**Hand-over after customer visit: direct ophthalmoscope head**

The customer supplies diagnostic sets to family doctors and medical schools. They have a battery handle and want a direct ophthalmoscope head to twist onto it. They expect 50,000 heads a year at a middle price.

**In use**
- The doctor looks through an undilated pupil, so the beam's centre must leave within 2 mm of the line of sight.
- Focus must cover at least -20 to +20 dioptres, in single dioptres from -8 to +8. The setting must be readable in a dark room.
- Light patterns: large spot, small spot, slit, fixation target and blue, all with sharp edges.
- Red-free light, and a way to cut the cornea's reflection, each usable with any pattern.
- Every control moves under one finger, with 4 N at most, while the head rests against the brow.

**Size and strength**
- At most 95 mm high, 56 mm wide, 35 mm deep and 80 g. The lowest 15 mm must enter a 25 mm cradle.
- It must survive 50 N from the brow near its top, and a 30 N shove on the filter control, along its travel or straight in.
- Dry rooms, with some dust. Specks in the light patch are the usual complaint.
- The customer's repair bench must be able to open and close it.

**Must fit**
- Handle: a 16 mm socket, 8 mm deep. Two opposite lugs enter through 4 mm slots, 18.6 mm across, and turn 60 degrees. The sprung centre contact is live; the handle's body is the return.
- Lamp: their 3.5 V, 2.5 W halogen lamp in a 5 mm keyed sleeve, lit for minutes at a time. Users change it without opening the head.

**The maker**
A small instrument maker that moulds plastics and turns metal. It buys its glass, assembles by hand, and wants no mould with more than one sliding core.

## Design

**Getting light and view through one pupil**

The pupil decides the top of the head. A half-silvered plate would make light and view exactly coaxial, but it passes half the light on each trip, so a quarter is left. I use a small full mirror at 45 degrees and look just over its edge. The beam leaves at 61.3 mm above the foot and the sight line runs at 63 mm, so they are 1.7 mm apart. The mirror's top edge is hollowed, and the hollow begins where the 1.8 mm deep beam ends. The price is that the mirror hides the lowest 0.8 mm of the 3.2 mm sight hole on the centre line.

The lamp stands upright in the foot, with a condenser above it. An objective of 21 mm focal length sits one focal length above a thin mask and so images the mask's opening on the retina. A 2.6 mm opening gives a patch of 2.6 x 17 / 21 = 2.1 mm, taking 17 mm for the eye's focal length.

**Twenty-eight lenses under one finger**

Single steps from -8 to +8 take 17 lenses, and the ends need more. Two stacked discs would add about 3.6 mm of depth, which the limit allows, but also two more reflecting surfaces and two scales to add up in the dark. I choose one wheel with 28 lenses, from -25 to +40 dioptres, in single steps from -10 to +10.

The lens centres lie on a 19.3 mm radius, 4.3 mm apart, which leaves room for 4.1 mm lenses. The rim comes out at 25.4 mm radius and stands out of both sides of the shell, where a finger finds it. Separate glass lenses would mean 1.4 million a year to place by hand, so the disc is one acrylic moulding, with a polished pin for each lens. A black PC-ABS rim is staked over it. Its 28 scallops are both grip and detent: a leaf spring presses an acetal button into the top one. The leaf is 0.3 x 3 mm over a 28 mm span and is bowed 0.5 mm, which gives about 1.4 N.

A 2.5 mm hole in the lamp tube spills light onto a printed film on the disc. A small magnifier in the cover shows the number about 1.5 times its size.

**Patterns and filters**

Six openings in a straight strip, even 4 mm apart, would sweep about 44 mm. On a dial they take 19.2 mm. The dial turns on an upright pin 6 mm in front of the beam and shows through the front. The openings are punched in blackened stainless foil 0.2 mm thick, because a moulded edge would blur in the image. A clear lid closes the dial, so dust settles away from the plane that is imaged.

The filters cross the beam just under the mirror, right behind the light window, so a knob can't sit at their height. Their stations are 7 mm apart; a knob moving that far each way would need a slot over 18 mm long. I put the knob lower and drive the filter rack through a stepped gear with 8 and 16 teeth. The knob moves 3.5 mm each way and the rack 7 mm the other way. One station is open and one holds red-free glass. The third has one polarizer in the beam and a crossed one in the sight line, which blocks the cornea's glare. Dial and slider each click on a sprung 2 mm ball in 35 degree notches. The coil's rate is about 1.27 N/mm and it is pressed 1.2 mm, which gives 1.5 N.

**Keeping the brow's push off the optics**

The brow pushes at 78 mm height. Around the neck that is 50 N x 62 mm = 3.1 N m. Two radial screws on a 16 mm neck would each have to hold about 190 N in plastic. I close the shell's two halves round a flanged brass base instead, and a threaded ring grips their collar all round. Its bore is a shallow cone, 0.08 mm tight on diameter. Two M1.6 screws hold the top. If the base's 9.6 mm groove, bored 5 mm, carried the whole push, it would see 50 N x 63.9 mm / 80 mm³ = 40 MPa at its lower end, which brass takes easily: half-hard C360 yields at about 310 MPa, and the groove's sharp corner might treble the 40.

The light path stands on the base, not on the shell. A carrier is bonded round the lamp tube and holds the dial's pin and two posts; the mirror holder is screwed and cemented to those. The shell can then flex some way before it touches the holder.

**The lamp and its heat**

The brass base is also the return conductor. The lamp goes in from below, up to its shoulder, and a pin keys it. An FKM O-ring, squeezed about 17%, grips it; two recesses under the shoulder let a fingernail or a thin blade pull it out. The carrier round the hot tube is PPS with 40% glass.

**Making it**

At 50,000 a year, moulds pay for nearly everything plastic. Housing and cover are PC-ABS with 1.5 mm walls and openings along the pull. The polycarbonate mirror holder needs the one sliding core, from below, for its light shaft. Gear and button are acetal, objective and magnifier acrylic, the slider nylon, dial and rack ABS, and the brow bumper nitrile rubber. The base is turned from bar, milled and chromed. The ring is moulded in glass-filled nylon and its thread is then cut. Mask and leaf are stamped, the detent springs coiled and the films die-cut. Glass, lamp, O-ring, balls, pin, screws and inserts are bought.

**Order of assembly**

1. O-ring, ring, condenser and carrier go on the base, then pin, spring, ball and the loaded dial.
2. The mirror holder, with objective and mirror bonded in, is set on the posts. The spot is aimed, the screws are tightened and a bead of epoxy is run behind each post, where it meets the holder.
3. The loaded rack slides in, then gear, spring, ball and slider. A slotted tool holds the slider until the housing is on.
4. The ring is run down, the housing goes on from the front, and the cover from behind with magnifier, leaf, button and wheel.
5. The ring is screwed up, the two screws go in, the bumper is stuck on and the lamp is pressed home.

**Check against the brief**

- Light within 2 mm of the sight line: met as drawn, 1.7 mm between centres. The heights of base, carrier, holder and cover share the other 0.3 mm; their tolerances have still to be added up.
- Focus: met, -25 to +40 dioptres, single steps from -10 to +10. Detent, hub and lugs use an estimated 0.35 of the 0.45 mm by which a lens may stand off centre. The crests are blunt, so a wheel let go on one can stay there, between two lenses; sharper crests must shrink that dead spot before release.
- Readable in the dark: lit and magnified; to be tested.
- Patterns and filters: met, six patterns with three filter stations. Edge sharpness is to be tested.
- Size: met, 85 mm high, under 51 mm wide and 29.6 mm deep, where 95, 56 and 35 are allowed. The foot is 22.4 mm across at the ring, for a 25 mm cradle.
- Mass: about 63 g by estimate; to be weighed.
- Finger force: to be tested. I estimate 2 to 3.5 N for the wheel, and about 2 N greased and up to 3.5 N dry for slider and dial. Dry, rough detents would miss 4 N, so the ball detents need their grease.
- 50 N at the brow: to be tested. I estimate 26 MPa in the plastic neck, but also 2.6 mm of movement at the brow. From about 18 N the shell touches the mirror holder, so a hard lean may shift the spot. Screws alone could let the holder slip, under this lean or under a shove on the filter knob, so it is also cemented to its two posts once the spot is aimed; the bench then has to change holder, dial, carrier and base as one. The head can't be released until the aim has held under both loads.
- 30 N on the filter control: to be tested. Along its travel the knob stops against the housing, at about 4 MPa on average. Straight in, the slider backs onto the mirror holder, which may shift the spot.
- Dust: to be tested. Two windows, the dial's lid and the O-ring help to keep it out, but slider, dial and wheel run in open gaps.
- Opening for repair: met, with a slotted tool. The bumper peels off, two screws come out and the ring runs down. Taking off the housing frees the slider and its sprung ball, so the bench needs the tool to close the head again, and perhaps fresh adhesive for the bumper.
- Handle and lamp: drawn to the sizes given; the fits, and the heat of a lamp lit for minutes, are to be tested on real ones.
- Lamp change without opening the head: met, from below with the handle off.
- One sliding core at most: met.
- Price: not costed. Parts, moulds and hand work have to be priced, and the customer has still to be asked what a middle price is.

design.py (build123d, millimetres) builds the pieces and their assembly, and ends with product, the parts list, where each made piece names the folder of its shop programs. Its other words: bodies: what moves as one, the first standing still; joins: how the copies of a body hold; joints: a tree, each at 0 in the pose drawn; holds_by: the pair that keeps a setting, or hand, or load; flexible: thin and springy; stops: copies that meet at the end of a range; couples: gears, screws, belts and cables; followers: pushed along until they touch; springs: their two ends; order: each copy with the way it comes from, and how far; show: about six seconds of the product at work; set: formed after fitting; bends: pressed aside as the other moves; part_of: the larger machine; yearly: how many are made in a year; spec: the ratings, loads, sizes and flows of such a product. Part 1 of 2:

FILE: design.py
"""Head of a coaxial direct ophthalmoscope. The lamp's axis is z; the patient is at -y."""
from functools import cache
from math import acos, cos, degrees, pi, radians, sin, sqrt, tan

from build123d import *


WALL, THIN, DRAFT = 1.5, 1.2, 0.6
PLAY, BOND, CLOSE = 0.2, 0.1, 0.05  # running play in all, room for cement a side, play of what locates the optics

# Shell. A section: z, half width, depth of the front, half width and sweep of its crown, radius and end angle of its blend.
SPLIT_Y, BACK_Y, LAP = 6, 12, 0.6  # all depths
NECK = (16.5, 11.6, 11.3, 3.9, 20, 11, 80)
CHIN = (20.3, 17, 11.9, 4.8, 20, 11, 50)
WAIST = (43, 24.1, 14.2, 11, 10, 7.2, 50)
CREASE = (43.3, 23.9, 14, 11, 10, 7, 50)
TEMPLE = (64, 21.3, 11.2, 12.8, 11, 6, 60)
BROW = (86, 18.8, 6.5, 14, 12, 4.8, 76)
BELLY = [(23, 17.1), (25.5, 17.2), (27.5, 17.9), (30, 19.5), (33.5, 21.8), (37, 23.3), (40, 23.9)]  # z, half width
TOP_Z, TOP_R, TOP_EDGE_R, BACK_EDGE_R, BACK_DRAFT = 84.4, 190, 3.4, 2, 4
WINDOW_Z, WINDOW_W, WINDOW_H, PUPIL_D = 62, 8, 14.2, 7.2
PANE_Y, PANE_TILT, FRONT_PANE_D, GLASS_T = -8.9, 8, 10, 0.5  # tilted against glare
SLOT_Z, SLOT_W, SLOT_H = 46.6, 12.3, 4.2
STOP_L, OVERRUN = 2.5, 0.1  # the slot's narrower inner end stops the knob just past its outer clicks
GAP_W, GAP_H = 17.4, 9.1  # opening for the dial
SCREWS, SCREW_D, SCREW_L = [(-12, 78), (12, 78)], 1.6, 5
INSERT_D, INSERT_L, BOSS_D, BOSS_CORED, SCREW_HOLE_D, HEAD_HOLE_D = 2.6, 3, 5.2, 11.9, 1.8, 3.6  # M1.6; INSERT_D is the hole that its knurl melts into
BUMPER_Z, BUMPER_Y, BUMPER_LIP, BUMPER_T, EYE_D = 57, 8.5, 0.8, 2, 9

# Base and ring
BASE_D, BASE_H, BASE_BEVEL, STEM_D = 21.4, 8.7, 0.5, 19
THREAD_D, THREAD_PITCH, THREAD_Z = 20, 0.75, 11.3  # M20 x 0.75
GROOVE_Z, GROOVE_D, FLANGE_Z, FLANGE_D, FLANGE_T, FLANGE_AF = 14.1, 9.6, 16.1, 16.4, 1.6, 13.2
FLANGE_TOP = FLANGE_Z + FLANGE_T
HEEL_W, HEEL_TOP, LAND_R = 19, 24.5, 10.9
TUBE_D, TUBE_TOP, TUBE_BEVEL, LAMP_D, SPILL_Z, SPILL_D = 8, 29.3, 0.3, 5, 24.2, 2.5
TUBE_FOOT_R = TUBE_D / 2 + (TUBE_TOP - FLANGE_TOP) * tan(radians(DRAFT))  # tapered like the carrier's bore
SOCKET_D, SOCKET_H = 16, 8  # twist coupling of the 3.5 V handle
LUG_R, LUG_W, LUG_Z, LUG_H, LUG_TURN, LUG_END_D, LUG_SEAT = 9.3, 4, 2.5, 2, 60, 6, 0.4  # its two grooves
LUG_RAMP = 20  # degrees, out of their seats
KEY_W, KEY_R, KEY_H = 1.6, 2.8, 2.5  # groove for the lamp's pin
SEAL_BORE, SEAL_CORD, SEAL_Z, SEAL_GROOVE_D, SEAL_GROOVE_W = 4.8, 1, 12, 6.6, 1.3  # O-ring 4.8 x 1 that grips the lamp
PRY_R, PRY_W, PRY_H = (4.9, 5.9), 4, 1.2  # recesses for a nail or blade under the lamp's shoulder
RING_D, RING_Z, RING_BEVEL, RING_RIBS, RIB_DEPTH = 22.4, 11.1, 0.8, 96, 0.25
RING_H = NECK[0] - RING_Z
SKIRT_R, SQUEEZE = (10.05, 10.2), 0.04  # the ring's cone
CONDENSER_D, CONDENSER_SEAT, CONDENSER_R = 6, 1.4, 3.75

# Aperture dial, its carrier and the ball detents
DIAL_Y, DIAL_Z, DIAL_H, DIAL_D, DRUM_D, BAND_H, DIAL_RIBS = -6, 31.9, 8.6, 19.2, 17.9, 5.6, 64
CUP_D, DIAL_HUB_D, PORT_D, STOPS, LID_D = 15.5, 4.6, 3.2, 6, 16.2
MASK_PIP, MASK_PIP_D = (6.3, 0), 1.2
MASK_T, SPOTS, SLIT = 0.2, {0: 2.6, 1: 1.8, 2: 0.9, 3: 2.6, 5: 2.6}, (2.6, 0.5)  # station: diameter
BLUE_AT, SLIT_AT, TARGET_AT = 3, 4, 5
PIN_D, PIN_L, PIN_Z = 2, 14, 28.4
CARRIER_Z, CARRIER_TOP = 25.2, DIAL_Z - PLAY / 2
LEG_D, PEG_D = 3, 2
POSTS, POST_D, DECK_SCREW_D, DECK_SCREW_L, PILOT_D = [(-8, 3.2), (8, 3.2)], 4.6, 2.2, 6.5, 1.95  # ST2.2
BALL_D, BALL_BOSS, NOTCH, NOTCH_SLOPE, DETENT_R, DETENT_ANGLE = 2, 4.2, 0.45, 35, 7.5, 10  # greased
COIL_D, COIL_WIRE, COIL_TURNS, COIL_FREE, COIL_FITTED = 1.9, 0.25, 6, 5, 3.8
DETENT_XY = (DETENT_R * cos(radians(DETENT_ANGLE)), DIAL_Y + DETENT_R * sin(radians(DETENT_ANGLE)))
NOTCH_DEPTH = NOTCH + BALL_D / 2 * (1 / cos(radians(NOTCH_SLOPE)) - 1)
NOTCH_HALF = NOTCH_DEPTH / tan(radians(NOTCH_SLOPE))
BALL_NEST = sqrt(BALL_D**2 - (COIL_D - 2 * COIL_WIRE) ** 2) / 2  # the ball's centre above the coil's end
WELL = BALL_D / 2 - NOTCH + BALL_NEST + COIL_FITTED  # from the notched face to the spring's seat

# Filter drive: the racks have stub teeth
MODULE, PRESSURE, SMALL_TEETH, LARGE_TEETH, BACKLASH = 0.6, 25, 8, 16, 0.08
ADDENDUM, TIP_ROOM, PITCH = 0.8 * MODULE, 0.25 * MODULE, pi * MODULE
SMALL_R, LARGE_R = MODULE * SMALL_TEETH / 2, MODULE * LARGE_TEETH / 2
GEAR_Z, GEAR_W, STUB_D, THROW = 51.8, 1.4, 1.9, 3.5
STATION, STROKE = THROW * LARGE_TEETH / SMALL_TEETH, THROW + OVERRUN
SLIDER_L, SLIDER_T, SLIDER_PLAY, SHELF_Z, BALL_X, BALL_Z = 21, 1.7, 0.15, 43.1, 4.8, 44.4
RACK_L, RACK_T, RACK_CORNER, FILTER_D, FILM_T, ANALYSER = 21.6, 1.5, (2.3, 3.8), 5.5, 0.2, (7, 7.6)
BEAM, RACK_HOLE_D = (3.4, 1.8), 4.7  # the table's slot, which the mirror covers; the rack clears it at either end of its backlash
KNOB_W, KNOB_H, KNOB_Y, KNOB_RIBS = 4.2, 3.7, -15, 5

# Mirror holder
DECK_Z, DECK_W, TOWER, TABLE_Z, TABLE_W = DIAL_Z + DIAL_H + PLAY / 2, 21.6, 7.4, 56.8, 11
FRAME_Y, FRAME_W, FRAME_GAP = -5.5, 16, 11.6
THRUST_D, RIM_ROOM = 4, 0.3
BRIDGE_Z = TABLE_Z + RACK_T + PLAY / 2
SLIDER_Y, ANALYSER_Y = FRAME_Y - THIN - PLAY / 2, TOWER / 2 + GEAR_W - FILM_T
BEAM_Z, MIRROR_W, MIRROR_L, MIRROR_OVER, MIRROR_HOLLOW_R = 61.3, 6.6, 4, 2, 2.8
OBJECTIVE_D, OBJECTIVE_Z, GATE_FLAT, INDEX = 5, 55.6, 0.3, 1.491
OBJECTIVE_R = (INDEX - 1) * (OBJECTIVE_Z - WALL - DIAL_Z - THIN)  # the mask lies in its focus

# Lens wheel and its index
WHEEL_Z, WHEEL_Y, WHEEL_R, WHEEL_W, SCALLOP_R, SCALLOP_DEPTH, CREST_R = 43.7, SPLIT_Y + 0.3, 25.4, 3, 3.6, 0.8, 1.9
SIGHT_Z, SIGHT_D = 63, 3.2
DIOPTRES = [*range(11), 12, 15, 20, 40, -25, -20, -15, *range(-10, 0)]
DISC_R, DISC_T, LENS_D, LENS_SUNK, LEDGE, HUB_D = 22.6, 1.5, 4.1, 0.3, 1, 6
STAKES, STAKE_W, STAKE_R, STAKE_HEAD, STAKE_PROUD = 4, 1.6, 21.7, 0.5, 0.6  # lugs of the rim, between the lenses
FILM_PIP, FILM_PIP_D = (0, 9.2), 3
NUMBER_R, NUMBER_W, MAGNIFIER_D, MAGNIFIER_R, REAR_PANE_D = 14, 5, 6.5, 4, 6
BUTTON_W, BUTTON_H, BUTTON_T, NOSE_R = 4.4, 5, 4, 3
LEAF_L, LEAF_W, LEAF_T, LEAF_SPAN, LEAF_PRELOAD = 31, 3, 0.3, 28, 0.5
FLOOR_Y = BACK_Y - WALL
BUTTON_Z = WHEEL_Z + WHEEL_R - SCALLOP_DEPTH
LEAF_Z = BUTTON_Z + BUTTON_H - LEAF_PRELOAD

ON_FOOT = (Align.CENTER, Align.MIN)
STANDING = (Align.CENTER, Align.CENTER, Align.MIN)
MIRROR_SEAT = Plane(Location((0, 0, BEAM_Z), (-45, 0, 0)))
PANE_SEAT = Plane(Location((0, PANE_Y, WINDOW_Z), (90 - PANE_TILT, 0, 0)))


def level(z):
    return Plane.XY.offset(z)


def sloping(z, y, angle=DRAFT):
    """A floor with draft: at height z where it passes y, rising toward the front."""
    return Plane(Location((0, y, z), (-angle, 0, 0)) * Pos(0, -y))


def forward(y, z=0):
    """An upright plane that faces the patient."""
    return Plane((0, y, z), x_dir=(1, 0, 0), z_dir=(0, -1, 0))


def rearward(y, z=0):
    """An upright plane that faces the clinician."""
    return Plane((0, y, z), x_dir=(-1, 0, 0), z_dir=(0, 1, 0))


def section(row, inset=0, lift=0):
    """The shell across its height: a crowned front, two blends and two curved flanks."""
    z, half, front, crown, sweep, blend_r, blend_end = row
    with BuildSketch(sloping(z + lift, SPLIT_Y)) as sketch:
        with BuildLine():
            r = crown / sin(radians(sweep))
            face = CenterArc((0, r - front), r - inset, -90 - sweep, 2 * sweep)
            blend = JernArc(face @ 1, face % 1, blend_r - inset, blend_end - sweep)
            flank = TangentArc(blend @ 1, (half - inset, SPLIT_Y), tangent=blend % 1)
            mirror([blend, flank], Plane.YZ)
            Line(flank @ 1, (inset - half, SPLIT_Y))
        make_face()
    return sketch.sketch


def belly_row(z, half):
    """Between chin and waist the crown widens evenly and the front swells."""
    t = (z - CHIN[0]) / (WAIST[0] - CHIN[0])
    return (z, half, CHIN[2] + (WAIST[2] - CHIN[2]) * t * (1.6 - 0.6 * t), *(a + (b - a) * t for a, b in zip(CHIN[3:], WAIST[3:])))


@cache
def front_body(inset=0):
    """The housing as a solid, or the room that lies so far inside it."""
    chin = section(CHIN, inset, inset / 2)
    with BuildPart() as body:
        loft([section(row, inset) for row in (CREASE, TEMPLE, BROW)])
        with BuildSketch(forward(SPLIT_Y + 1, TOP_Z - TOP_R)):
            Circle(TOP_R - inset)
        extrude(amount=30, taper=2, mode=Mode.INTERSECT)
        top = body.faces().sort_by(Axis.Z)[-1]
        fillet(top.edges().sort_by(Axis.Y)[:-1], TOP_EDGE_R - inset)
        loft([section(WAIST, inset), section(CREASE, inset)])
        loft([chin, *(section(belly_row(*row), inset) for row in BELLY), section(WAIST, inset)])
        loft([section((NECK[0], NECK[1] + inset * 2 / 3, *NECK[2:]), inset, inset * 0.8), chin])  # the flanks flare here, the front does not
    return body.part


def outline(inset):
    """The shell as seen from the front, or what lies so far inside it."""
    foot, chin = (NECK[1] - inset / 3, NECK[0] + inset * 0.8), (CHIN[1] - inset, CHIN[0] + inset / 2)
    *belly, waist, temple, brow = ((row[1] - inset, row[0]) for row in (*BELLY, CREASE, TEMPLE, BROW))
    with BuildSketch() as sketch:
        with BuildLine():
            Polyline((0, foot[1]), foot, chin)
            Spline(chin, *belly, waist)
            ThreePointArc(waist, temple, brow)
            Line(brow, (0, brow[1]))
            mirror(about=Plane.YZ)
        make_face()
        with Locations((0, TOP_Z - TOP_R)):
            Circle(TOP_R - inset, mode=Mode.INTERSECT)
        fillet(sketch.vertices().group_by(Axis.Y)[-1], TOP_EDGE_R - inset)
    return sketch.sketch


@cache
def rear_body(inset, back_y):
    """That outline, carried back with draft to a rounded edge."""
    with BuildPart() as body:
        for y, draft in (SPLIT_Y, 0), (back_y, (back_y - SPLIT_Y) * tan(radians(BACK_DRAFT))):
            with BuildSketch(rearward(y)):
                add(outline(inset + draft))
        loft()
        fillet(body.faces().sort_by(Axis.Y)[-1].edges(), BACK_EDGE_R - inset)
    return body.part


@cache
def neck():
    """The collar that the ring's cone squeezes, and the level land that its top bears on"""
    foot, top = (r + SQUEEZE for r in SKIRT_R)
    with BuildPart() as collar:
        with BuildSketch(Plane.XZ) as half:
            Polygon((0, GROOVE_Z), (foot, GROOVE_Z), (top, NECK[0]), (LAND_R, NECK[0]),
                    (LAND_R, NECK[0] + WALL / 2), (0, NECK[0] + WALL / 2), align=None)
            chamfer(half.vertices().sort_by_distance((foot, GROOVE_Z))[0], 0.4)
        revolve(axis=Axis.Z)
        for draft in (DRAFT, -DRAFT):
            split(bisect_by=sloping(GROOVE_Z + CLOSE, 0, draft))
    return collar.part


@cache
def neck_room(open_behind=False):
    """Room for the base's groove and flange, whose tapered flats wedge in it"""
    with BuildPart() as room:
        for z, d in (GROOVE_Z, GROOVE_D + CLOSE), (FLANGE_Z, FLANGE_D + PLAY):
            with BuildSketch(level(z)):
                Circle(d / 2)
                if open_behind:
                    with Locations((0, SPLIT_Y / 2)):
                        Trapezoid(d + SPLIT_Y * 2 * tan(radians(DRAFT)), SPLIT_Y, 90 - DRAFT, rotation=180)
                add(flats(CLOSE / 2), mode=Mode.INTERSECT)
            extrude(amount=CHIN[0] - z)
    return room.part


def flats(room=0):
    """What lies between the flange's flats, which close in toward the front by the housing's draft."""
    return Trapezoid(FLANGE_AF + 2 * room + THREAD_D * tan(radians(DRAFT)), THREAD_D, 90 - DRAFT, rotation=180, mode=Mode.PRIVATE)


def lap(play):
    """Above the wheel the cover's edge reaches into the housing's, against dust and stray light"""
    with BuildPart() as tongue:
        with BuildSketch(forward(SPLIT_Y)):
            add(outline(WALL - LAP - BOND / 2 - play))
            add(outline(WALL - BOND / 2 + 4 * play), mode=Mode.SUBTRACT)
            with Locations((0, SIGHT_Z - play)):
                Rectangle(2 * WHEEL_R, TOP_Z, align=ON_FOOT, mode=Mode.INTERSECT)
        extrude(amount=LAP + play)
    return tongue.part


def wheel_room():
    """Room for the lens wheel, which stands out at both sides."""
    with BuildPart() as room:
        with BuildSketch(rearward(SPLIT_Y, WHEEL_Z)):
            Circle(WHEEL_R + 0.5)
        extrude(amount=WHEEL_W + 2 * (WHEEL_Y - SPLIT_Y), taper=DRAFT)
        fillet(room.faces().sort_by(Axis.Y)[-1].edges(), 0.3)
    return room.part


@cache
def openings():
    """Sunk light window with its round pupil, slider slot and dial opening."""
    with BuildPart() as cutters:
        with BuildSketch(forward(PANE_Y + 2, WINDOW_Z)):
            RectangleRounded(WINDOW_W, WINDOW_H, 0.8)
        extrude(amount=8, taper=-1)
        split(bisect_by=PANE_SEAT.offset(1))
        with BuildSketch(forward(PANE_Y + 2, WINDOW_Z)):
            Circle(PUPIL_D / 2)
        extrude(amount=8, taper=-1)
        split(bisect_by=PANE_SEAT)
        with BuildSketch(forward(SLIDER_Y - SLIDER_T, SLOT_Z)):
            Rectangle(KNOB_W + 2 * STROKE, KNOB_H + 1.5 * PLAY)
        extrude(amount=STOP_L, taper=-DRAFT)
        with BuildSketch(forward(SLIDER_Y - SLIDER_T - STOP_L, SLOT_Z)):
            RectangleRounded(SLOT_W, SLOT_H, 0.2)
        with BuildSketch(forward(DIAL_Y - 3, DIAL_Z + DIAL_H / 2)):
            RectangleRounded(GAP_W, GAP_H, 0.5)
        extrude(amount=7, taper=-1)
    return cutters.part


def make_housing():
    with BuildPart() as inside:
        with BuildSketch(forward(SPLIT_Y)):  # screw bosses, and a rib that keeps the index button and its spring in
            with Locations(SCREWS):
                Circle(BOSS_D / 2)
            with Locations((0, BUTTON_Z + WALL)):
                Rectangle(0.9, TOP_Z - BUTTON_Z, align=ON_FOOT)
        with BuildSketch(forward(FRAME_Y + 2, DECK_Z + WALL / 2)):  # two ribs take the mirror holder's deck between them
            with GridLocations(DECK_W + PLAY + WAIST[1] / 2, 0, 2, 1):
                Rectangle(WAIST[1] / 2, 0.9)
        with BuildSketch(forward(SLIDER_Y - SLIDER_T - SLIDER_PLAY, SLOT_Z)):  # the slider bears on this frame
            RectangleRounded(SLOT_W + 2 * THIN, SLOT_H + 2 * THIN, 1)
        extrude(amount=20, taper=-DRAFT)
        with BuildSketch(forward(PANE_Y + 2, WINDOW_Z)):  # seat of the dust window
            RectangleRounded(WINDOW_W + 2 * THIN, WINDOW_H + 2 * THIN, 1)
        seat = extrude(amount=8, taper=-1, mode=Mode.PRIVATE)
        add(seat.split(PANE_SEAT))
        add(front_body(WALL / 2), mode=Mode.INTERSECT)
    with BuildPart() as housing:
        add(neck())
        split(bisect_by=forward(SPLIT_Y))
        add(front_body())
        add(front_body(WALL), mode=Mode.SUBTRACT)
        add(inside.part)
        add([neck_room(open_behind=True), openings(), lap(PLAY)], mode=Mode.SUBTRACT)
        with BuildSketch(forward(SPLIT_Y)):
            with Locations(SCREWS):
                Circle(INSERT_D / 2)
        extrude(amount=INSERT_L, mode=Mode.SUBTRACT)
        with BuildSketch(forward(SPLIT_Y - INSERT_L)):
            with Locations(SCREWS):
                Circle(INSERT_D / 2 - 0.1)
        extrude(amount=BOSS_CORED - INSERT_L, taper=1, mode=Mode.SUBTRACT)
    return housing.part


def make_cover():
    depth = FLOOR_Y - SPLIT_Y
    with BuildPart() as cover:
        add(neck())
        split(bisect_by=rearward(SPLIT_Y))
        add(rear_body(0, BACK_Y))
        add(rear_body(WALL, FLOOR_Y), mode=Mode.SUBTRACT)
        with BuildSketch(forward(FLOOR_Y + PLAY, HEEL_TOP)):  # this heel leads a push at the brow into the neck
            Rectangle(HEEL_W, HEEL_TOP - NECK[0] - 1, align=(Align.CENTER, Align.MAX))
        extrude(amount=depth, taper=1)
        add([neck_room(), wheel_room()], mode=Mode.SUBTRACT)
        add(lap(0))
        with BuildSketch(forward(FLOOR_Y)):  # screw bosses
            with Locations(SCREWS):
                Circle(HEAD_HOLE_D / 2 + THIN)
        extrude(amount=depth, taper=1)
        with BuildSketch(forward(FLOOR_Y)):  # spring pockets and button guides
            with Locations((0, LEAF_Z + LEAF_T - 0.5)):
                Rectangle(LEAF_L + PLAY + 2 * THIN, 1 + 2 * THIN)
                Rectangle(LEAF_L + PLAY, 1, mode=Mode.SUBTRACT)
                Rectangle(LEAF_SPAN, BUTTON_H, mode=Mode.SUBTRACT)
            with Locations((0, BUTTON_Z + 2.8)), GridLocations(BUTTON_W + PLAY / 2 + THIN, 0, 2, 1):
                Rectangle(THIN, 3)
        extrude(amount=depth - PLAY, taper=DRAFT)
        with BuildSketch(forward(FLOOR_Y, WHEEL_Z)):  # the wheel's hub is a seat, without draft
            Circle(HUB_D / 2 - CLOSE)
        extrude(amount=depth - 2 * PLAY)
        with BuildSketch(forward(FLOOR_Y, WHEEL_Z)):
            Circle(HUB_D / 2 - THIN)
        with BuildSketch(rearward(SPLIT_Y + WALL)):
            with Locations(SCREWS):
                Circle(HEAD_HOLE_D / 2)
        extrude(amount=depth, taper=-1, mode=Mode.SUBTRACT)
        with Locations(rearward(SPLIT_Y + WALL)), Locations(SCREWS):
            Hole(SCREW_HOLE_D / 2)
        with Locations(rearward(BACK_Y, SIGHT_Z)):
            CounterBoreHole(SIGHT_D / 2, (REAR_PANE_D + PLAY) / 2, GLASS_T)
        with Locations(rearward(BACK_Y, WHEEL_Z - NUMBER_R)):
            Hole(MAGNIFIER_D / 2 + BOND)
    return cover.part


def make_brow_bumper():
    with BuildPart() as bumper:
        add(rear_body(-BUMPER_LIP, BACK_Y + BUMPER_T))
        split(bisect_by=rearward(BUMPER_Y))
        split(bisect_by=Plane(Location((0, BUMPER_Y, BUMPER_Z), (2, 0, 0))))
        add(rear_body(0, BACK_Y), mode=Mode.SUBTRACT)
        with BuildSketch(forward(BACK_Y + BUMPER_T, SIGHT_Z)):
            Circle(EYE_D / 2)
        extrude(amount=BUMPER_T, taper=25, mode=Mode.SUBTRACT)
    return bumper.part


def base_outline():
    """Radius and height of the base's outside, from its mouth to the top of the lamp tube."""
    r, stem, thread, flange, tube = (d / 2 for d in (BASE_D, STEM_D, THREAD_D, FLANGE_D, TUBE_D))
    lead = thread - stem
    return [(r - 0.9, 0), (r - 0.5, 0.4), (r, 2.4), (r, BASE_H - BASE_BEVEL), (r - BASE_BEVEL, BASE_H),
            (stem, BASE_H), (stem, THREAD_Z), (thread, THREAD_Z), (thread, GROOVE_Z - lead), (stem, GROOVE_Z),
            (GROOVE_D / 2, GROOVE_Z), (GROOVE_D / 2, FLANGE_Z), (flange, FLANGE_Z), (flange, FLANGE_TOP),
            (TUBE_FOOT_R, FLANGE_TOP), (tube, TUBE_TOP - TUBE_BEVEL), (tube - TUBE_BEVEL, TUBE_TOP)]


def lug_ramp():
    """The centre of a lug's seat, and of the top of the ramp that leads back out of it."""
    r = LUG_R - LUG_END_D / 2
    back = degrees(LUG_SEAT / tan(radians(LUG_RAMP)) / r)
    return Vector(r, 0, LUG_Z - LUG_SEAT).rotate(Axis.Z, LUG_TURN), Vector(r, 0, LUG_Z).rotate(Axis.Z, LUG_TURN - back)

def make_base():
    with BuildPart() as base:
        with BuildSketch(Plane.XZ) as half:
            Polygon((0, 0), *base_outline(), (0, TUBE_TOP), align=None)
            fillet(half.vertices().sort_by_distance((TUBE_FOOT_R, FLANGE_TOP))[0], 0.4)
        revolve(axis=Axis.Z)
        Cylinder(SOCKET_D / 2, SOCKET_H, align=STANDING, mode=Mode.SUBTRACT)
        with Locations(level(TUBE_TOP)):
            CounterBoreHole(LAMP_D / 2, CONDENSER_D / 2 + BOND, CONDENSER_SEAT)
        with Locations(level(SEAL_Z)):
            Cylinder(SEAL_GROOVE_D / 2, SEAL_GROOVE_W, mode=Mode.SUBTRACT)
        with BuildSketch(level(FLANGE_Z)):  # flats key the housing, and a hole keys the carrier
            Circle(THREAD_D / 2 - 1)
            add(flats(), mode=Mode.SUBTRACT)
            with Locations((0, DIAL_Y)):
                Circle(PEG_D / 2)
        extrude(amount=FLANGE_T, mode=Mode.SUBTRACT)
        with BuildSketch():  # the handle's lugs enter here
            SlotOverall(2 * LUG_R, LUG_W)
        extrude(amount=LUG_Z + LUG_H, mode=Mode.SUBTRACT)
        with BuildSketch(level(LUG_Z)):  # and turn to the ends of these grooves
            for start in (0, 180):
                with BuildLine(mode=Mode.PRIVATE):
                    path = CenterArc((0, 0), LUG_R - LUG_END_D / 2, start, LUG_TURN)
                SlotArc(path.edge(), LUG_END_D)
        extrude(amount=LUG_H, mode=Mode.SUBTRACT)
        for turn in (0, 180):  # where the handle's spring draws them down a ramp into these seats
            seat, ramp = (point.rotate(Axis.Z, turn) for point in lug_ramp())
            for way, inset in (Vector(0, 0, LUG_SEAT), 0.02), (ramp - seat, 0.04):  # just inside the groove's wall
                with BuildSketch(Plane(seat)):
                    Circle(LUG_END_D / 2 - inset)
                extrude(amount=way.length, dir=way, mode=Mode.SUBTRACT)
        with BuildSketch(level(SOCKET_H)), PolarLocations(0, 2, 90):
            SlotCenterPoint((sum(PRY_R) / 2, 0), (PRY_R[1], 0), PRY_W)
        extrude(amount=PRY_H, mode=Mode.SUBTRACT)
        with BuildSketch(level(SOCKET_H)):
            SlotCenterPoint((KEY_R / 2, 0), (KEY_R, 0), KEY_W)
        extrude(amount=KEY_H, mode=Mode.SUBTRACT)
        with BuildSketch(rearward(0, SPILL_Z)):  # lights the dioptre number
            Circle(SPILL_D / 2)
        extrude(amount=TUBE_D, mode=Mode.SUBTRACT)
    return base.part


def flutes(diameter, count):
    """The vee grooves of a straight-ribbed grip."""
    with BuildSketch() as grooves:
        with PolarLocations(diameter / 2, count, 180 / count):
            RegularPolygon(RIB_DEPTH, 4)
    return grooves.sketch


def make_retaining_ring(bore=THREAD_D):
    with BuildPart() as ring:
        with BuildSketch(level(RING_H)):
            Circle(RING_D / 2)
            add(flutes(RING_D, RING_RIBS), mode=Mode.SUBTRACT)
        extrude(amount=RING_BEVEL - RING_H, taper=DRAFT)
        Cone(RING_D / 2 - RING_BEVEL, RING_D / 2 - RIB_DEPTH - 0.1, RING_BEVEL, align=STANDING)
        Hole(bore / 2)
        with Locations(level(GROOVE_Z - RING_Z)):  # this cone draws the halves shut in its last turn, and its grip locks the ring
            Cone(*SKIRT_R, NECK[0] - GROOVE_Z, align=STANDING, mode=Mode.SUBTRACT)
    return ring.part


def make_dial_carrier():
    under_deck = CARRIER_TOP - WALL
    with BuildPart() as carrier:
        with BuildSketch(level(CARRIER_TOP)):  # deck
            with Locations((0, -0.4)):
                RectangleRounded(DECK_W, 12.2, 2)
            with Locations((0, DIAL_Y)):
                Circle(PIN_D / 2 + WALL)
        extrude(amount=-WALL)
        for at, d, foot in [((0, 0), TUBE_D + 2 * WALL, FLANGE_TOP), ((0, DIAL_Y), LEG_D, FLANGE_TOP),  # sleeve and leg stand on the flange
                            ((0, DIAL_Y), BALL_BOSS, CARRIER_Z), (DETENT_XY, BALL_BOSS, CARRIER_Z)]:  # bosses for pin and spring
            with BuildSketch(level(under_deck)), Locations(at):
                Circle(d / 2)
            extrude(amount=foot - under_deck, taper=DRAFT)
        with BuildSketch(level(under_deck)):  # ribs under the posts
            for at in POSTS:
                SlotCenterPoint(Vector(at) * 0.8, Vector(at) * 1.15, THIN)
        extrude(amount=CARRIER_Z - under_deck, taper=DRAFT)
        with BuildSketch(level(FLANGE_TOP)), Locations((0, DIAL_Y)):  # this peg aims the beam
            Circle((PEG_D - CLOSE) / 2)
        extrude(amount=PLAY - FLANGE_T)
        with BuildSketch(level(CARRIER_TOP)), Locations(POSTS):
            Circle(POST_D / 2)
        extrude(amount=DECK_Z - CARRIER_TOP, taper=DRAFT)
        with Locations(level(DECK_Z)), Locations(POSTS):  # pilots with a lead-in
            CounterSinkHole(PILOT_D / 2, (DECK_SCREW_D + PLAY) / 2, DECK_SCREW_L, counter_sink_angle=30)
        with BuildSketch(level(FLANGE_TOP)):
            Circle(TUBE_FOOT_R + CLOSE)
        extrude(amount=TUBE_TOP + BOND - FLANGE_TOP, taper=DRAFT, mode=Mode.SUBTRACT)
        with Locations(level(FLANGE_TOP)):  # clears the fillet at the tube's foot
            Cone(TUBE_FOOT_R + 0.45, TUBE_FOOT_R - 0.05, 0.5, align=STANDING, mode=Mode.SUBTRACT)
        with BuildSketch(rearward(0, FLANGE_TOP)):  # lets the spilled light pass to the dioptre number
            Trapezoid(SPILL_D + 0.5, CARRIER_Z + SPILL_D - FLANGE_TOP, 89, align=ON_FOOT)
        extrude(amount=TUBE_D, mode=Mode.SUBTRACT)
        with Locations(level(CARRIER_TOP)):
            Hole((CONDENSER_D - PLAY) / 2)
            with Locations((0, DIAL_Y)):
                Hole((PIN_D + BOND) / 2, CARRIER_TOP - PIN_Z)
        with Locations((*DETENT_XY, DIAL_Z)):
            Hole(BALL_D / 2 + CLOSE, WELL)
    return carrier.part


def stations():
    """Centres of the dial's openings; the first lies in the beam."""
    return [Vector(0, -DIAL_Y).rotate(Axis.Z, 360 * k / STOPS) for k in range(STOPS)]


def make_aperture_dial():
    band_z = (DIAL_H - BAND_H) / 2
    with BuildPart() as dial:
        with BuildSketch(level(DIAL_H / 2)):
            Circle(DRUM_D / 2)
        extrude(amount=DIAL_H / 2, both=True, taper=1)
        fillet(dial.faces().filter_by(Plane.XY).edges(), 0.6)
        with BuildSketch(level(band_z)):
            Circle(DIAL_D / 2)
            add(flutes(DIAL_D, DIAL_RIBS), mode=Mode.SUBTRACT)
        extrude(amount=BAND_H, taper=DRAFT)
        with BuildSketch(level(THIN)):  # inside
            Circle(CUP_D / 2)
        extrude(amount=DIAL_H, taper=-1, mode=Mode.SUBTRACT)
        with Locations(level(DIAL_H)):  # rebate for the lid
            Hole(LID_D / 2 + CLOSE, FILM_T + BOND)
        with BuildSketch(level(THIN)):
            Circle(DIAL_HUB_D / 2)
        extrude(amount=DIAL_H - THIN, taper=1)
        with Locations(level(THIN)), Locations(MASK_PIP):  # keys the mask
            Cylinder(MASK_PIP_D / 2, 3 * MASK_T, align=STANDING)
        Hole(PIN_D / 2 + CLOSE)
        with Locations(stations()):
            Hole(PORT_D / 2)
        with PolarLocations(DETENT_R, STOPS, DETENT_ANGLE):
            Cone(NOTCH_HALF, NOTCH_HALF / 4, NOTCH_DEPTH * 3 / 4, align=STANDING, mode=Mode.SUBTRACT)
    return dial.part


def slit_ends():
    centre = stations()[SLIT_AT]
    return [centre + centre.normalized() * way * (SLIT[0] - SLIT[1]) / 2 for way in (-1, 1)]


def make_aperture_mask():
    with BuildPart() as mask:
        with BuildSketch():
            Circle((CUP_D - PLAY) / 2)
            Circle((DIAL_HUB_D + CLOSE) / 2, mode=Mode.SUBTRACT)
            with Locations(MASK_PIP):
                Circle((MASK_PIP_D + CLOSE) / 2, mode=Mode.SUBTRACT)
            for k, d in SPOTS.items():
                with Locations(stations()[k]):
                    Circle(d / 2, mode=Mode.SUBTRACT)
            SlotCenterPoint(stations()[SLIT_AT], slit_ends()[1], SLIT[1], mode=Mode.SUBTRACT)
        extrude(amount=MASK_T)
    return mask.part


def make_dial_lid():  # a clear film that keeps dust out of the dial, away from the plane that is imaged
    return round_piece(LID_D, FILM_T, DIAL_HUB_D - PLAY)


def make_mirror_holder():
    top, foot = (MIRROR_SEAT.from_local_coords((0, y, 0)) for y in (-MIRROR_OVER, MIRROR_L - MIRROR_OVER))
    cheek_w, cheek_h = 2 * THIN, top.Z - BRIDGE_Z
    with BuildPart() as holder:
        with BuildSketch(rearward(FRAME_Y, BRIDGE_Z)), GridLocations(MIRROR_W, 0, 2, 1):
            Rectangle(cheek_w, cheek_h, align=ON_FOOT)
        extrude(amount=foot.Y + 1 - FRAME_Y, taper=DRAFT)
        with BuildSketch(Plane.YZ), Locations((foot.Y, foot.Z)):  # the mirror lies on this slope, on a ledge and between two walls; a bead of cement behind it holds it
            Polygon((0, 0), (cheek_h, 0), (cheek_h, cheek_h), (-cheek_h, cheek_h), align=None)
        extrude(amount=MIRROR_W / 2 + CLOSE, both=True, mode=Mode.SUBTRACT)
        with BuildSketch(forward(FRAME_Y, DECK_Z)):  # frame round the gear, bridging the rack
            Rectangle(FRAME_W, BRIDGE_Z + THIN - DECK_Z, align=ON_FOOT)
            with Locations((0, SHELF_Z - DECK_Z)):
                Rectangle(FRAME_GAP, BRIDGE_Z - SHELF_Z, align=ON_FOOT, mode=Mode.SUBTRACT)
            with Locations((0, BRIDGE_Z - DECK_Z)), GridLocations(MIRROR_W, 0, 2, 1):
                Rectangle(cheek_w, cheek_h, align=ON_FOOT)
        extrude(amount=THIN)
        with BuildSketch(forward(-TOWER / 2, DECK_Z)):  # bosses for the dial's pin and the detent
            Rectangle(TOWER, 2 * WALL, align=ON_FOOT)
            with Locations((BALL_X, 0)):
                Rectangle(BALL_BOSS, BALL_Z - DECK_Z + BALL_BOSS / 2, align=ON_FOOT)
        extrude(amount=THIN - FRAME_Y - TOWER / 2)
        with BuildSketch(forward(FRAME_Y - THIN, DECK_Z)):  # shelf for the slider
            Rectangle(FRAME_W, SHELF_Z - DECK_Z, align=ON_FOOT)
        extrude(amount=SLIDER_T - PLAY)
        for x, y0, y1, z0, z1, w in [
            (0, FRAME_Y, SPLIT_Y, DECK_Z - 1, DECK_Z + WALL, DECK_W),  # deck
            (BALL_X, -TOWER / 2, SLIDER_Y + WELL + THIN, DECK_Z - 1, BALL_Z + BALL_BOSS / 2, BALL_BOSS),  # end of the detent's boss
            (0, -TOWER / 2, TOWER / 2, DECK_Z - 1, TABLE_Z - THIN / 2, TOWER),  # light shaft
            (0, 0, SPLIT_Y, DECK_Z - 1, SLOT_Z + WALL, WALL),  # rib that keeps the wheel on its hub
            *((side * (FRAME_W + FRAME_GAP) / 4, FRAME_Y, 0.8, DECK_Z - 1, GEAR_Z - SMALL_R, WALL) for side in (-1, 1)),  # webs behind the frame
            (0, -TOWER / 2, TOWER / 2, TABLE_Z - THIN, TABLE_Z, TABLE_W),  # table for the rack
        ]:
            with BuildSketch(rearward(y0, z0)), Locations((-x, 0)):
                Rectangle(w, z1 - z0, align=ON_FOOT)
            extrude(amount=y1 - y0, taper=DRAFT)
        split(bisect_by=level(DECK_Z))
        with BuildSketch(level(DECK_Z)), Locations((0, DIAL_Y)):  # the detent lifts the dial's hub against this land; its rim runs free
            Circle(DRUM_D / 2)
            Circle(THRUST_D / 2, mode=Mode.SUBTRACT)
        extrude(amount=RIM_ROOM, mode=Mode.SUBTRACT)
        with BuildSketch(forward(-TOWER / 2, GEAR_Z)):
            Circle(STUB_D / 2 - CLOSE)
        extrude(amount=SLIDER_T - SLIDER_Y - TOWER / 2)
        with BuildSketch(level(DECK_Z)):
            Circle(OBJECTIVE_D / 2 + BOND + (OBJECTIVE_Z - DECK_Z) * tan(radians(DRAFT)))
        extrude(amount=OBJECTIVE_Z - DECK_Z, taper=DRAFT, mode=Mode.SUBTRACT)
        with BuildSketch(level(TABLE_Z)):
            SlotOverall(*BEAM)
        extrude(amount=-THIN, mode=Mode.SUBTRACT)
        with Locations(level(DECK_Z)):
            with Locations(POSTS):
                Hole((DECK_SCREW_D + PLAY) / 2, WALL)
            with Locations((0, DIAL_Y)):
                Hole((PIN_D + BOND) / 2, PIN_Z + PIN_L + 1.5 * PLAY - DECK_Z)
        with Locations(forward(SLIDER_Y, BALL_Z)), Locations((BALL_X, 0)):
            Hole(BALL_D / 2 + CLOSE, WELL)
    return holder.part


def make_mirror():  # bought; its top edge is hollowed along the line of sight, so that beam and view touch
    with BuildPart() as glass:
        with Locations(MIRROR_SEAT), Locations((0, MIRROR_L / 2 - MIRROR_OVER)):
            Box(MIRROR_W, MIRROR_L, GLASS_T, align=STANDING)
        with Locations(forward(0, BEAM_Z + BEAM[1] / 2 + MIRROR_HOLLOW_R)):
            Cylinder(MIRROR_HOLLOW_R, 2 * MIRROR_L, mode=Mode.SUBTRACT)
    return glass.part


def gear_outline(teeth):
    """Involute teeth, one of them pointing along each axis."""
    r = MODULE * teeth / 2
    base, root, tip = r * cos(radians(PRESSURE)), r - ADDENDUM - TIP_ROOM, r + MODULE

    def flank(radius, side):
        a, b = radians(PRESSURE), acos(min(base / radius, 1))
        return Vector(radius, 0).rotate(Axis.Z, side * degrees((PITCH - BACKLASH) / (4 * r) + tan(a) - a - tan(b) + b))

    with BuildSketch() as tooth:
        with BuildLine():
            sides = [ThreePointArc(*(flank(radius, side) for radius in (base, r, tip))) for side in (-1, 1)]
            Line(sides[0] @ 1, sides[1] @ 1)
            Polyline(sides[0] @ 0, (0, 0), sides[1] @ 0)
        make_face()
    with BuildSketch() as gear:
        Circle(root)
        with PolarLocations(0, teeth):
            add(tooth.sketch)
    return gear.sketch


def rack_gaps(count):
    """The gaps of a rack whose teeth point up from the pitch line y = 0."""
    depth = MODULE + TIP_ROOM
    with BuildSketch() as gaps:
        with GridLocations(PITCH, 0, count, 1):
            Trapezoid((PITCH + BACKLASH) / 2 + 2 * depth * tan(radians(PRESSURE)), 2 * depth, 90 - PRESSURE, rotation=180)
    return gaps.sketch


def make_stepped_gear():
    with BuildPart() as gear:
        extrude(gear_outline(LARGE_TEETH), GEAR_W)
        extrude(gear_outline(SMALL_TEETH), SLIDER_T - SLIDER_Y - TOWER / 2 - PLAY)
        Hole(STUB_D / 2)
    return gear.part


def make_slider():
    foot, pitch_line = SHELF_Z - SLOT_Z, GEAR_Z - SMALL_R - SLOT_Z
    with BuildPart() as slider:
        with BuildSketch():  # toothed bar
            with Locations((0, foot)):
                Rectangle(SLIDER_L, pitch_line + ADDENDUM - foot, align=ON_FOOT)
            with Locations((0, pitch_line)):
                add(rack_gaps(7), mode=Mode.SUBTRACT)
        extrude(amount=SLIDER_T)
        with BuildSketch(level(SLIDER_T)):
            RectangleRounded(KNOB_W, KNOB_H, 0.2)
        extrude(amount=SLIDER_Y - SLIDER_T - KNOB_Y, taper=DRAFT)
        with BuildSketch(forward(0, SLIDER_Y - KNOB_Y)), GridLocations(KNOB_W / KNOB_RIBS, 0, KNOB_RIBS - 1, 1):
            RegularPolygon(RIB_DEPTH, 4)
        with BuildSketch(Plane.XZ), Locations((BALL_X, 0)), GridLocations(THROW, 0, 3, 1):  # detent grooves
            Trapezoid(2 * NOTCH_HALF, NOTCH_DEPTH * 3 / 4, NOTCH_SLOPE, align=ON_FOOT)
        extrude(amount=SLIDER_L, both=True, mode=Mode.SUBTRACT)
        with BuildSketch():  # the knob is cored from behind
            Rectangle(KNOB_W - 2 * THIN, KNOB_H - 2 * THIN)
        extrude(amount=SLIDER_Y - KNOB_Y - 2, taper=1, mode=Mode.SUBTRACT)
    return slider.part


def polarizer_outline(room=0):
    """Round in front and square behind, so that its axis lies one way only."""
    with BuildSketch() as outline:
        Circle(FILTER_D / 2 + room)
        Rectangle(FILTER_D + 2 * room, FILTER_D / 2 + room, align=ON_FOOT)
    return outline.sketch


def make_filter_rack():
    pitch_line, inner = GEAR_Z + LARGE_R - TABLE_Z, (TOWER + PLAY) / 2
    with BuildPart() as rack:
        with BuildSketch(level(pitch_line - ADDENDUM)):  # its front corners clear the housing's flanks
            x, y = RACK_L / 2, inner + GEAR_W
            Polygon((0, -y), (x - RACK_CORNER[0], -y), (x, RACK_CORNER[1] - y), (x, y), (0, y), align=None)
            mirror(about=Plane.YZ)
        extrude(amount=RACK_T - pitch_line + ADDENDUM)
        with BuildSketch():  # it straddles the table
            Rectangle(RACK_L, 2 * inner)
        extrude(amount=-1, mode=Mode.SUBTRACT)
        with BuildSketch(forward(-inner, pitch_line)):
            add(rack_gaps(11), rotation=180)
        extrude(amount=GEAR_W, mode=Mode.SUBTRACT)
        with GridLocations(STATION, 0, 3, 1):
            Hole(RACK_HOLE_D / 2)
        with BuildSketch():  # seats for the filters
            with Locations((-STATION, 0)):
                Circle(FILTER_D / 2 + BOND)
            with Locations((STATION, 0)):
                add(polarizer_outline(CLOSE))
        extrude(amount=GLASS_T + PLAY / 2, mode=Mode.SUBTRACT)
        with BuildSketch(level(RACK_T)):  # the sight polarizer stands on the rack's edge, against two posts
            with Locations((STATION, ANALYSER_Y - THIN / 2)), GridLocations(ANALYSER[0] - THIN, 0, 2, 1):
                Rectangle(THIN, THIN)
        extrude(amount=ANALYSER[1], taper=DRAFT)
    return rack.part


def lens(diameter, edge, curvature):
    """Flat on z = 0; above its edge a spherical face, hollow if the curvature is negative."""
    r = diameter / 2
    sag = lambda x: curvature * x * x / (1 + sqrt(1 - (curvature * x) ** 2))
    face = [(x, edge + sag(r) - sag(x)) for x in (r, r / 2, 0)]
    with BuildPart() as part:
        with BuildSketch(Plane.XZ):
            with BuildLine():
                Polyline(face[2], (0, 0), (r, 0), face[0])
                ThreePointArc(face) if curvature else Line(face[0], face[2])
            make_face()
        revolve(axis=Axis.Z)
    return part.part


def stakes(height, room=0):
    """The rim's lugs; in the disc's notches they centre it and bring each lens in line with a scallop."""
    with BuildPart() as lugs:
        with BuildSketch(), PolarLocations(STAKE_R - room, STAKES, 45):
            Rectangle(DISC_R + 2 * PLAY - STAKE_R + room, STAKE_W + 2 * room, align=(Align.MIN, Align.CENTER))
        extrude(amount=height)
    return lugs.part


def make_lens_disc():
    hollows = [Rot(180, 0, 0) * lens(LENS_D, LENS_SUNK, -power / 1000 / (INDEX - 1)) for power in DIOPTRES]
    with BuildPart() as disc:
        Cylinder(DISC_R, DISC_T, align=STANDING)
        add(stakes(DISC_T, CLOSE), mode=Mode.SUBTRACT)
        with BuildSketch(level(-LEDGE)):
            Circle(HUB_D / 2 + WALL)
        extrude(amount=FLOOR_Y - PLAY / 2 - WHEEL_Y)
        Hole(HUB_D / 2)
        with Locations(level(DISC_T)), Locations(FILM_PIP):  # keys the number film
            Cylinder(FILM_PIP_D / 2 - CLOSE, 2 * FILM_T, align=STANDING)
        for k, hollow in enumerate(hollows):
            with Locations(Rot(0, 0, 360 * k / len(DIOPTRES)) * Pos(0, SIGHT_Z - WHEEL_Z, DISC_T)):
                add(hollow, mode=Mode.SUBTRACT)
    return disc.part


def make_wheel_rim(staked=True):
    with BuildPart() as rim:
        with BuildSketch() as outline:
            Circle(WHEEL_R)
            with PolarLocations(WHEEL_R - SCALLOP_DEPTH + SCALLOP_R, len(DIOPTRES)):
                Circle(SCALLOP_R, mode=Mode.SUBTRACT)
            fillet(outline.vertices(), CREST_R)
        extrude(amount=WHEEL_W)
        with Locations(level(WHEEL_W)):  # step for the disc
            CounterBoreHole(DISC_R - LEDGE, DISC_R + PLAY, WHEEL_W - LEDGE)
        with Locations(level(LEDGE)):  # lugs, moulded proud of the rim and then staked flat over the disc
            add(stakes(WHEEL_W - LEDGE + (0 if staked else STAKE_PROUD)))
        if staked:
            with Locations(level(LEDGE + DISC_T)):
                add(stakes(WHEEL_W - LEDGE - DISC_T, STAKE_HEAD))
    return rim.part


def make_number_film():
    with BuildPart() as film:
        Cylinder(NUMBER_R + NUMBER_W / 2, FILM_T, align=STANDING)
        Hole(HUB_D / 2 + WALL + CLOSE)
        with Locations(FILM_PIP):
            Hole(FILM_PIP_D / 2)
    return film.part


def make_index_button():
    with BuildPart() as button:
        with BuildSketch():
            with BuildLine():
                shoulder = NOSE_R - sqrt(NOSE_R**2 - BUTTON_W**2 / 4)
                nose = ThreePointArc((-BUTTON_W / 2, shoulder), (0, 0), (BUTTON_W / 2, shoulder))
                Polyline(nose @ 1, (BUTTON_W / 2, BUTTON_H), (-BUTTON_W / 2, BUTTON_H), nose @ 0)
            make_face()
        extrude(amount=BUTTON_T, taper=DRAFT)
        with Locations((0, BUTTON_H / 2)):
            Hole(BUTTON_W / 2 - THIN)
    return button.part


def make_index_spring():  # drawn flat; the button bows it by LEAF_PRELOAD
    with BuildPart() as leaf:
        with BuildSketch():
            RectangleRounded(LEAF_L, LEAF_W, LEAF_T)
        extrude(amount=LEAF_T)
    return leaf.part

def make_objective():
    with BuildPart() as objective:
        add(lens(OBJECTIVE_D, THIN, 1 / OBJECTIVE_R))
        split(bisect_by=Plane.YZ.offset(OBJECTIVE_D / 2 - GATE_FLAT), keep=Keep.BOTTOM)
    return objective.part


def make_magnifier():  # its flange is bonded inside the cover
    with BuildPart() as magnifier:
        Cylinder(MAGNIFIER_D / 2 + THIN, 1, align=STANDING)
        add(lens(MAGNIFIER_D, 1 + WALL / 2, 1 / MAGNIFIER_R))
    return magnifier.part


def round_piece(diameter, height, bore=0):
    with BuildPart() as part:
        Cylinder(diameter / 2, height, align=STANDING)
        if bore:
            Hole(bore / 2)
    return part.part


def pane(width, height, thickness=GLASS_T):
    with BuildPart() as part:
        Box(width, height, thickness, align=STANDING)
    return part.part


def make_beam_polarizer():
    with BuildPart() as film:
        extrude(polarizer_outline(), FILM_T)
    return film.part


def make_sight_polarizer():  # its axis crosses the beam polarizer's
    return pane(*ANALYSER, FILM_T)


def make_detent_spring():
    return round_piece(COIL_D, COIL_FITTED, COIL_D - 2 * COIL_WIRE)


def make_lamp():  # bought: shoulder, sleeve, key pin, centre contact and capsule
    with BuildPart() as lamp:
        Cylinder(2, 15.5, align=STANDING)
        fillet(lamp.edges().sort_by(Axis.Z)[-1], 1.8)
        Cylinder((LAMP_D - CLOSE) / 2, 9, align=STANDING)
        with Locations(level(9)):
            Cone((LAMP_D - CLOSE) / 2, 2.1, 1, align=STANDING)
        for radius, length in (4, 1), (1, 2.5):
            with BuildSketch():
                Circle(radius)
            extrude(amount=-length)
        with BuildSketch(Plane.YZ), Locations((0, KEY_H / 2)):
            Circle((KEY_W - PLAY) / 2)
        extrude(amount=KEY_R + 0.3)
    return lamp.part


def make_lamp_ring():  # bought
    return Torus((SEAL_BORE + SEAL_CORD) / 2, SEAL_CORD / 2)


def make_insert():  # bought
    with BuildPart() as insert:
        with BuildSketch():
            Circle(INSERT_D / 2)
            Circle(SCREW_D / 2, mode=Mode.SUBTRACT)
        extrude(amount=-INSERT_L)
    return insert.part


def make_screw(d, length, head_d, head_h):  # bought
    with BuildPart() as screw:
        Cylinder(head_d / 2, head_h, align=STANDING)
        fillet(screw.edges().sort_by(Axis.Z)[-1], 0.6)
        with BuildSketch():
            Circle(d / 2)
        extrude(amount=-length)
    return screw.part


DECK_SCREW_Z = DECK_Z + WALL - (POSTS[0][1] - FRAME_Y) * tan(radians(DRAFT))
DIAL_BALL = Vector(*DETENT_XY, DIAL_Z + NOTCH - BALL_D / 2)
DIAL_SEAT = Vector(*DETENT_XY, DIAL_Z - WELL)
SLIDER_BALL = Vector(BALL_X, SLIDER_Y - NOTCH + BALL_D / 2, BALL_Z)
SLIDER_SEAT = Vector(BALL_X, SLIDER_Y + WELL, BALL_Z)

if __name__ == "__main__":
    dial, ball, coil = Pos(0, DIAL_Y, DIAL_Z), Sphere(BALL_D / 2), make_detent_spring()
    dial_glass = round_piece(PORT_D - 2 * BOND, GLASS_T)
    filter_top = TABLE_Z + GLASS_T + PLAY / 2
    assembly = Compound(children=[
        Location() * make_base(),  # Base-1
        Location() * make_housing(),  # Housing-1
        Location() * make_cover(),  # Cover-1
        Location() * make_brow_bumper(),  # Brow bumper-1
        Pos(0, 0, RING_Z) * make_retaining_ring(),  # Retaining ring-1
        Pos(0, 0, SOCKET_H) * make_lamp(),  # Lamp-1
        Pos(0, 0, SEAL_Z) * make_lamp_ring(),  # Lamp ring-1
        Pos(0, 0, TUBE_TOP - CONDENSER_SEAT) * lens(CONDENSER_D, 1, 1 / CONDENSER_R),  # Condenser-1
        Location() * make_dial_carrier(),  # Dial carrier-1
        Pos(0, DIAL_Y, PIN_Z) * round_piece(PIN_D, PIN_L),  # Dial pin-1
        dial * make_aperture_dial(),  # Aperture dial-1
        dial * Pos(0, 0, THIN) * make_aperture_mask(),  # Aperture mask-1
        dial * Pos(0, 0, DIAL_H - FILM_T - BOND) * make_dial_lid(),  # Dial lid-1
        dial * Pos(stations()[BLUE_AT]) * Pos(0, 0, THIN - GLASS_T) * dial_glass,  # Blue filter-1
        dial * Pos(stations()[TARGET_AT]) * Pos(0, 0, THIN - GLASS_T) * dial_glass,  # Fixation target-1
        Pos(DIAL_BALL) * ball,  # Detent ball-1
        Pos(SLIDER_BALL) * ball,  # Detent ball-2
        Pos(DIAL_SEAT) * coil,  # Detent spring-1
        Location(SLIDER_SEAT, (90, 0, 0)) * coil,  # Detent spring-2
        Location() * make_mirror_holder(),  # Mirror holder-1
        Location((0, 0, OBJECTIVE_Z), (180, 0, 0)) * make_objective(),  # Objective-1
        Location() * make_mirror(),  # Mirror-1
        Pos(0, 0, TABLE_Z) * make_filter_rack(),  # Filter rack-1
        Pos(-STATION, 0, filter_top - GLASS_T) * round_piece(FILTER_D, GLASS_T),  # Green filter-1
        Pos(STATION, 0, filter_top - FILM_T) * make_beam_polarizer(),  # Beam polarizer-1
        Location((STATION, ANALYSER_Y, TABLE_Z + RACK_T + ANALYSER[1] / 2), (-90, 0, 0)) * make_sight_polarizer(),  # Sight polarizer-1
        Location(forward(-TOWER / 2 - PLAY / 2, GEAR_Z)) * make_stepped_gear(),  # Stepped gear-1
        Location(forward(SLIDER_Y, SLOT_Z)) * make_slider(),  # Slider-1
        Location(PANE_SEAT.offset(-GLASS_T)) * round_piece(FRONT_PANE_D, GLASS_T),  # Front window-1
        Location(forward(BACK_Y, SIGHT_Z)) * round_piece(REAR_PANE_D, GLASS_T),  # Rear window-1
        Location(rearward(WHEEL_Y, WHEEL_Z)) * make_wheel_rim(),  # Wheel rim-1
        Location(rearward(WHEEL_Y + LEDGE, WHEEL_Z)) * make_lens_disc(),  # Lens disc-1
        Location(rearward(WHEEL_Y + LEDGE + DISC_T, WHEEL_Z)) * make_number_film(),  # Number film-1
        Location(rearward(FLOOR_Y - 1, WHEEL_Z - NUMBER_R)) * make_magnifier(),  # Magnifier-1
        Location(rearward(WHEEL_Y, BUTTON_Z)) * make_index_button(),  # Index button-1
        Pos(0, (SPLIT_Y + FLOOR_Y) / 2, LEAF_Z) * make_index_spring(),  # Index spring-1
        *[Location(rearward(SPLIT_Y)) * Pos(*at) * make_insert() for at in SCREWS],  # Insert
        *[Location(rearward(SPLIT_Y + WALL)) * Pos(*at) * make_screw(SCREW_D, SCREW_L, 3.2, 1.3) for at in SCREWS],  # Screw
        *[Pos(*at, DECK_SCREW_Z) * make_screw(DECK_SCREW_D, DECK_SCREW_L, 4.2, 1.8) for at in POSTS],  # Deck screw
    ])

BLACK = "#2c2c2e plastic"
UP, DOWN, FRONT, REAR, RIGHT = [0, 0, 1], [0, 0, -1], [0, -1, 0], [0, 1, 0], [1, 0, 0]
RING_RUN_DOWN = {"Retaining ring-1": [0, 0, BASE_H - RING_Z]}  # screwed down while the halves close, then up over their necks


def put(way, *copies, travel=40, **how):
    return {"put": list(copies), "from": way, "travel": travel, **how}


product = {
    "name": "Ophthalmoscope head",
    "yearly": 50000,
    "part_of": "direct ophthalmoscope with a 3.5 V battery handle",
    "pieces": {
        "Base": {"folder": "base", "material": "brass C360", "finish": "chrome",
                 "threads": [{"male": True, "d": THREAD_D, "pitch": THREAD_PITCH, "from": [0, 0, GROOVE_Z], "to": [0, 0, THREAD_Z]}]},
        "Retaining ring": {"folder": "retaining_ring", "material": "PA6-GF30", "finish": BLACK,
                           "threads": [{"male": False, "d": THREAD_D, "pitch": THREAD_PITCH, "from": [0, 0, 0], "to": [0, 0, GROOVE_Z - RING_Z]}]},
        "Housing": {"folder": "housing", "material": "PC-ABS", "finish": BLACK},
        "Cover": {"folder": "cover", "material": "PC-ABS", "finish": BLACK},
        "Brow bumper": {"folder": "brow_bumper", "material": "rubber NBR", "finish": "black rubber"},
        "Dial carrier": {"folder": "dial_carrier", "material": "PPS-GF40", "finish": "black plastic"},
        "Aperture dial": {"folder": "aperture_dial", "material": "ABS", "finish": BLACK},
        "Aperture mask": {"folder": "aperture_mask", "material": "stainless steel 304", "finish": "blackened steel"},
        "Dial lid": {"folder": "dial_lid", "material": "PC", "finish": "clear"},
        "Mirror holder": {"folder": "mirror_holder", "material": "PC", "finish": "black plastic"},
        "Objective": {"folder": "objective", "material": "acrylic", "finish": "clear"},
        "Filter rack": {"folder": "filter_rack", "material": "ABS", "finish": "black plastic"},
        "Beam polarizer": {"folder": "beam_polarizer", "material": "acetate", "finish": "grey glass"},  # triacetate polarizing laminate
        "Sight polarizer": {"folder": "sight_polarizer", "material": "acetate", "finish": "grey glass"},  # triacetate polarizing laminate
        "Stepped gear": {"folder": "stepped_gear", "material": "acetal (POM)", "finish": "black plastic"},
        "Slider": {"folder": "slider", "material": "PA6", "finish": BLACK},
        "Detent spring": {"folder": "detent_spring", "material": "stainless steel 304", "finish": "stainless steel"},
        "Wheel rim": {"folder": "wheel_rim", "material": "PC-ABS", "finish": "black plastic", "set": True},
        "Lens disc": {"folder": "lens_disc", "material": "acrylic", "finish": "clear"},
        "Number film": {"folder": "number_film", "material": "PET", "finish": "black plastic"},  # clear film, printed black round its numerals
        "Magnifier": {"folder": "magnifier", "material": "acrylic", "finish": "clear"},
        "Index button": {"folder": "index_button", "material": "acetal (POM)", "finish": "black plastic"},
        "Index spring": {"folder": "index_spring", "material": "stainless spring steel 301", "finish": "stainless steel", "flexible": True},
        "Lamp": {"bought": "halogen lamp 3.5 V 2.5 W in a keyed sleeve", "finish": "nickel", "material": "brass", "grams": 1.5},  # its capsule is glass
        "Lamp ring": {"bought": f"FKM O-ring {SEAL_BORE} x {SEAL_CORD}", "finish": "black rubber", "material": "rubber FKM"},
        "Condenser": {"bought": "plano-convex glass lens 6 mm, f 7", "finish": "clear", "material": "glass"},
        "Mirror": {"bought": "front-coated glass mirror 6.6 x 4 x 0.5, hollow top edge", "finish": "chrome", "material": "glass"},
        "Blue filter": {"bought": "cobalt blue filter glass 3 x 0.5", "finish": "blue glass", "material": "glass"},
        "Fixation target": {"bought": "glass reticle 3 x 0.5", "finish": "clear", "material": "glass"},
        "Green filter": {"bought": "red-free filter glass 5.5 x 0.5", "finish": "green glass", "material": "glass"},
        "Front window": {"bought": "coated cover glass 10 x 0.5", "finish": "clear", "material": "glass"},
        "Rear window": {"bought": "coated cover glass 6 x 0.5", "finish": "clear", "material": "glass"},
        "Dial pin": {"bought": "ISO2338 2x14"},
        "Detent ball": {"bought": "BALL 2"},  # stainless
        "Insert": {"bought": "INSERT M1.6x3"},
        "Screw": {"bought": "ISO7045 M1.6x5"},
        "Deck screw": {"bought": "TAPPING 2.2x6.5"},
    },
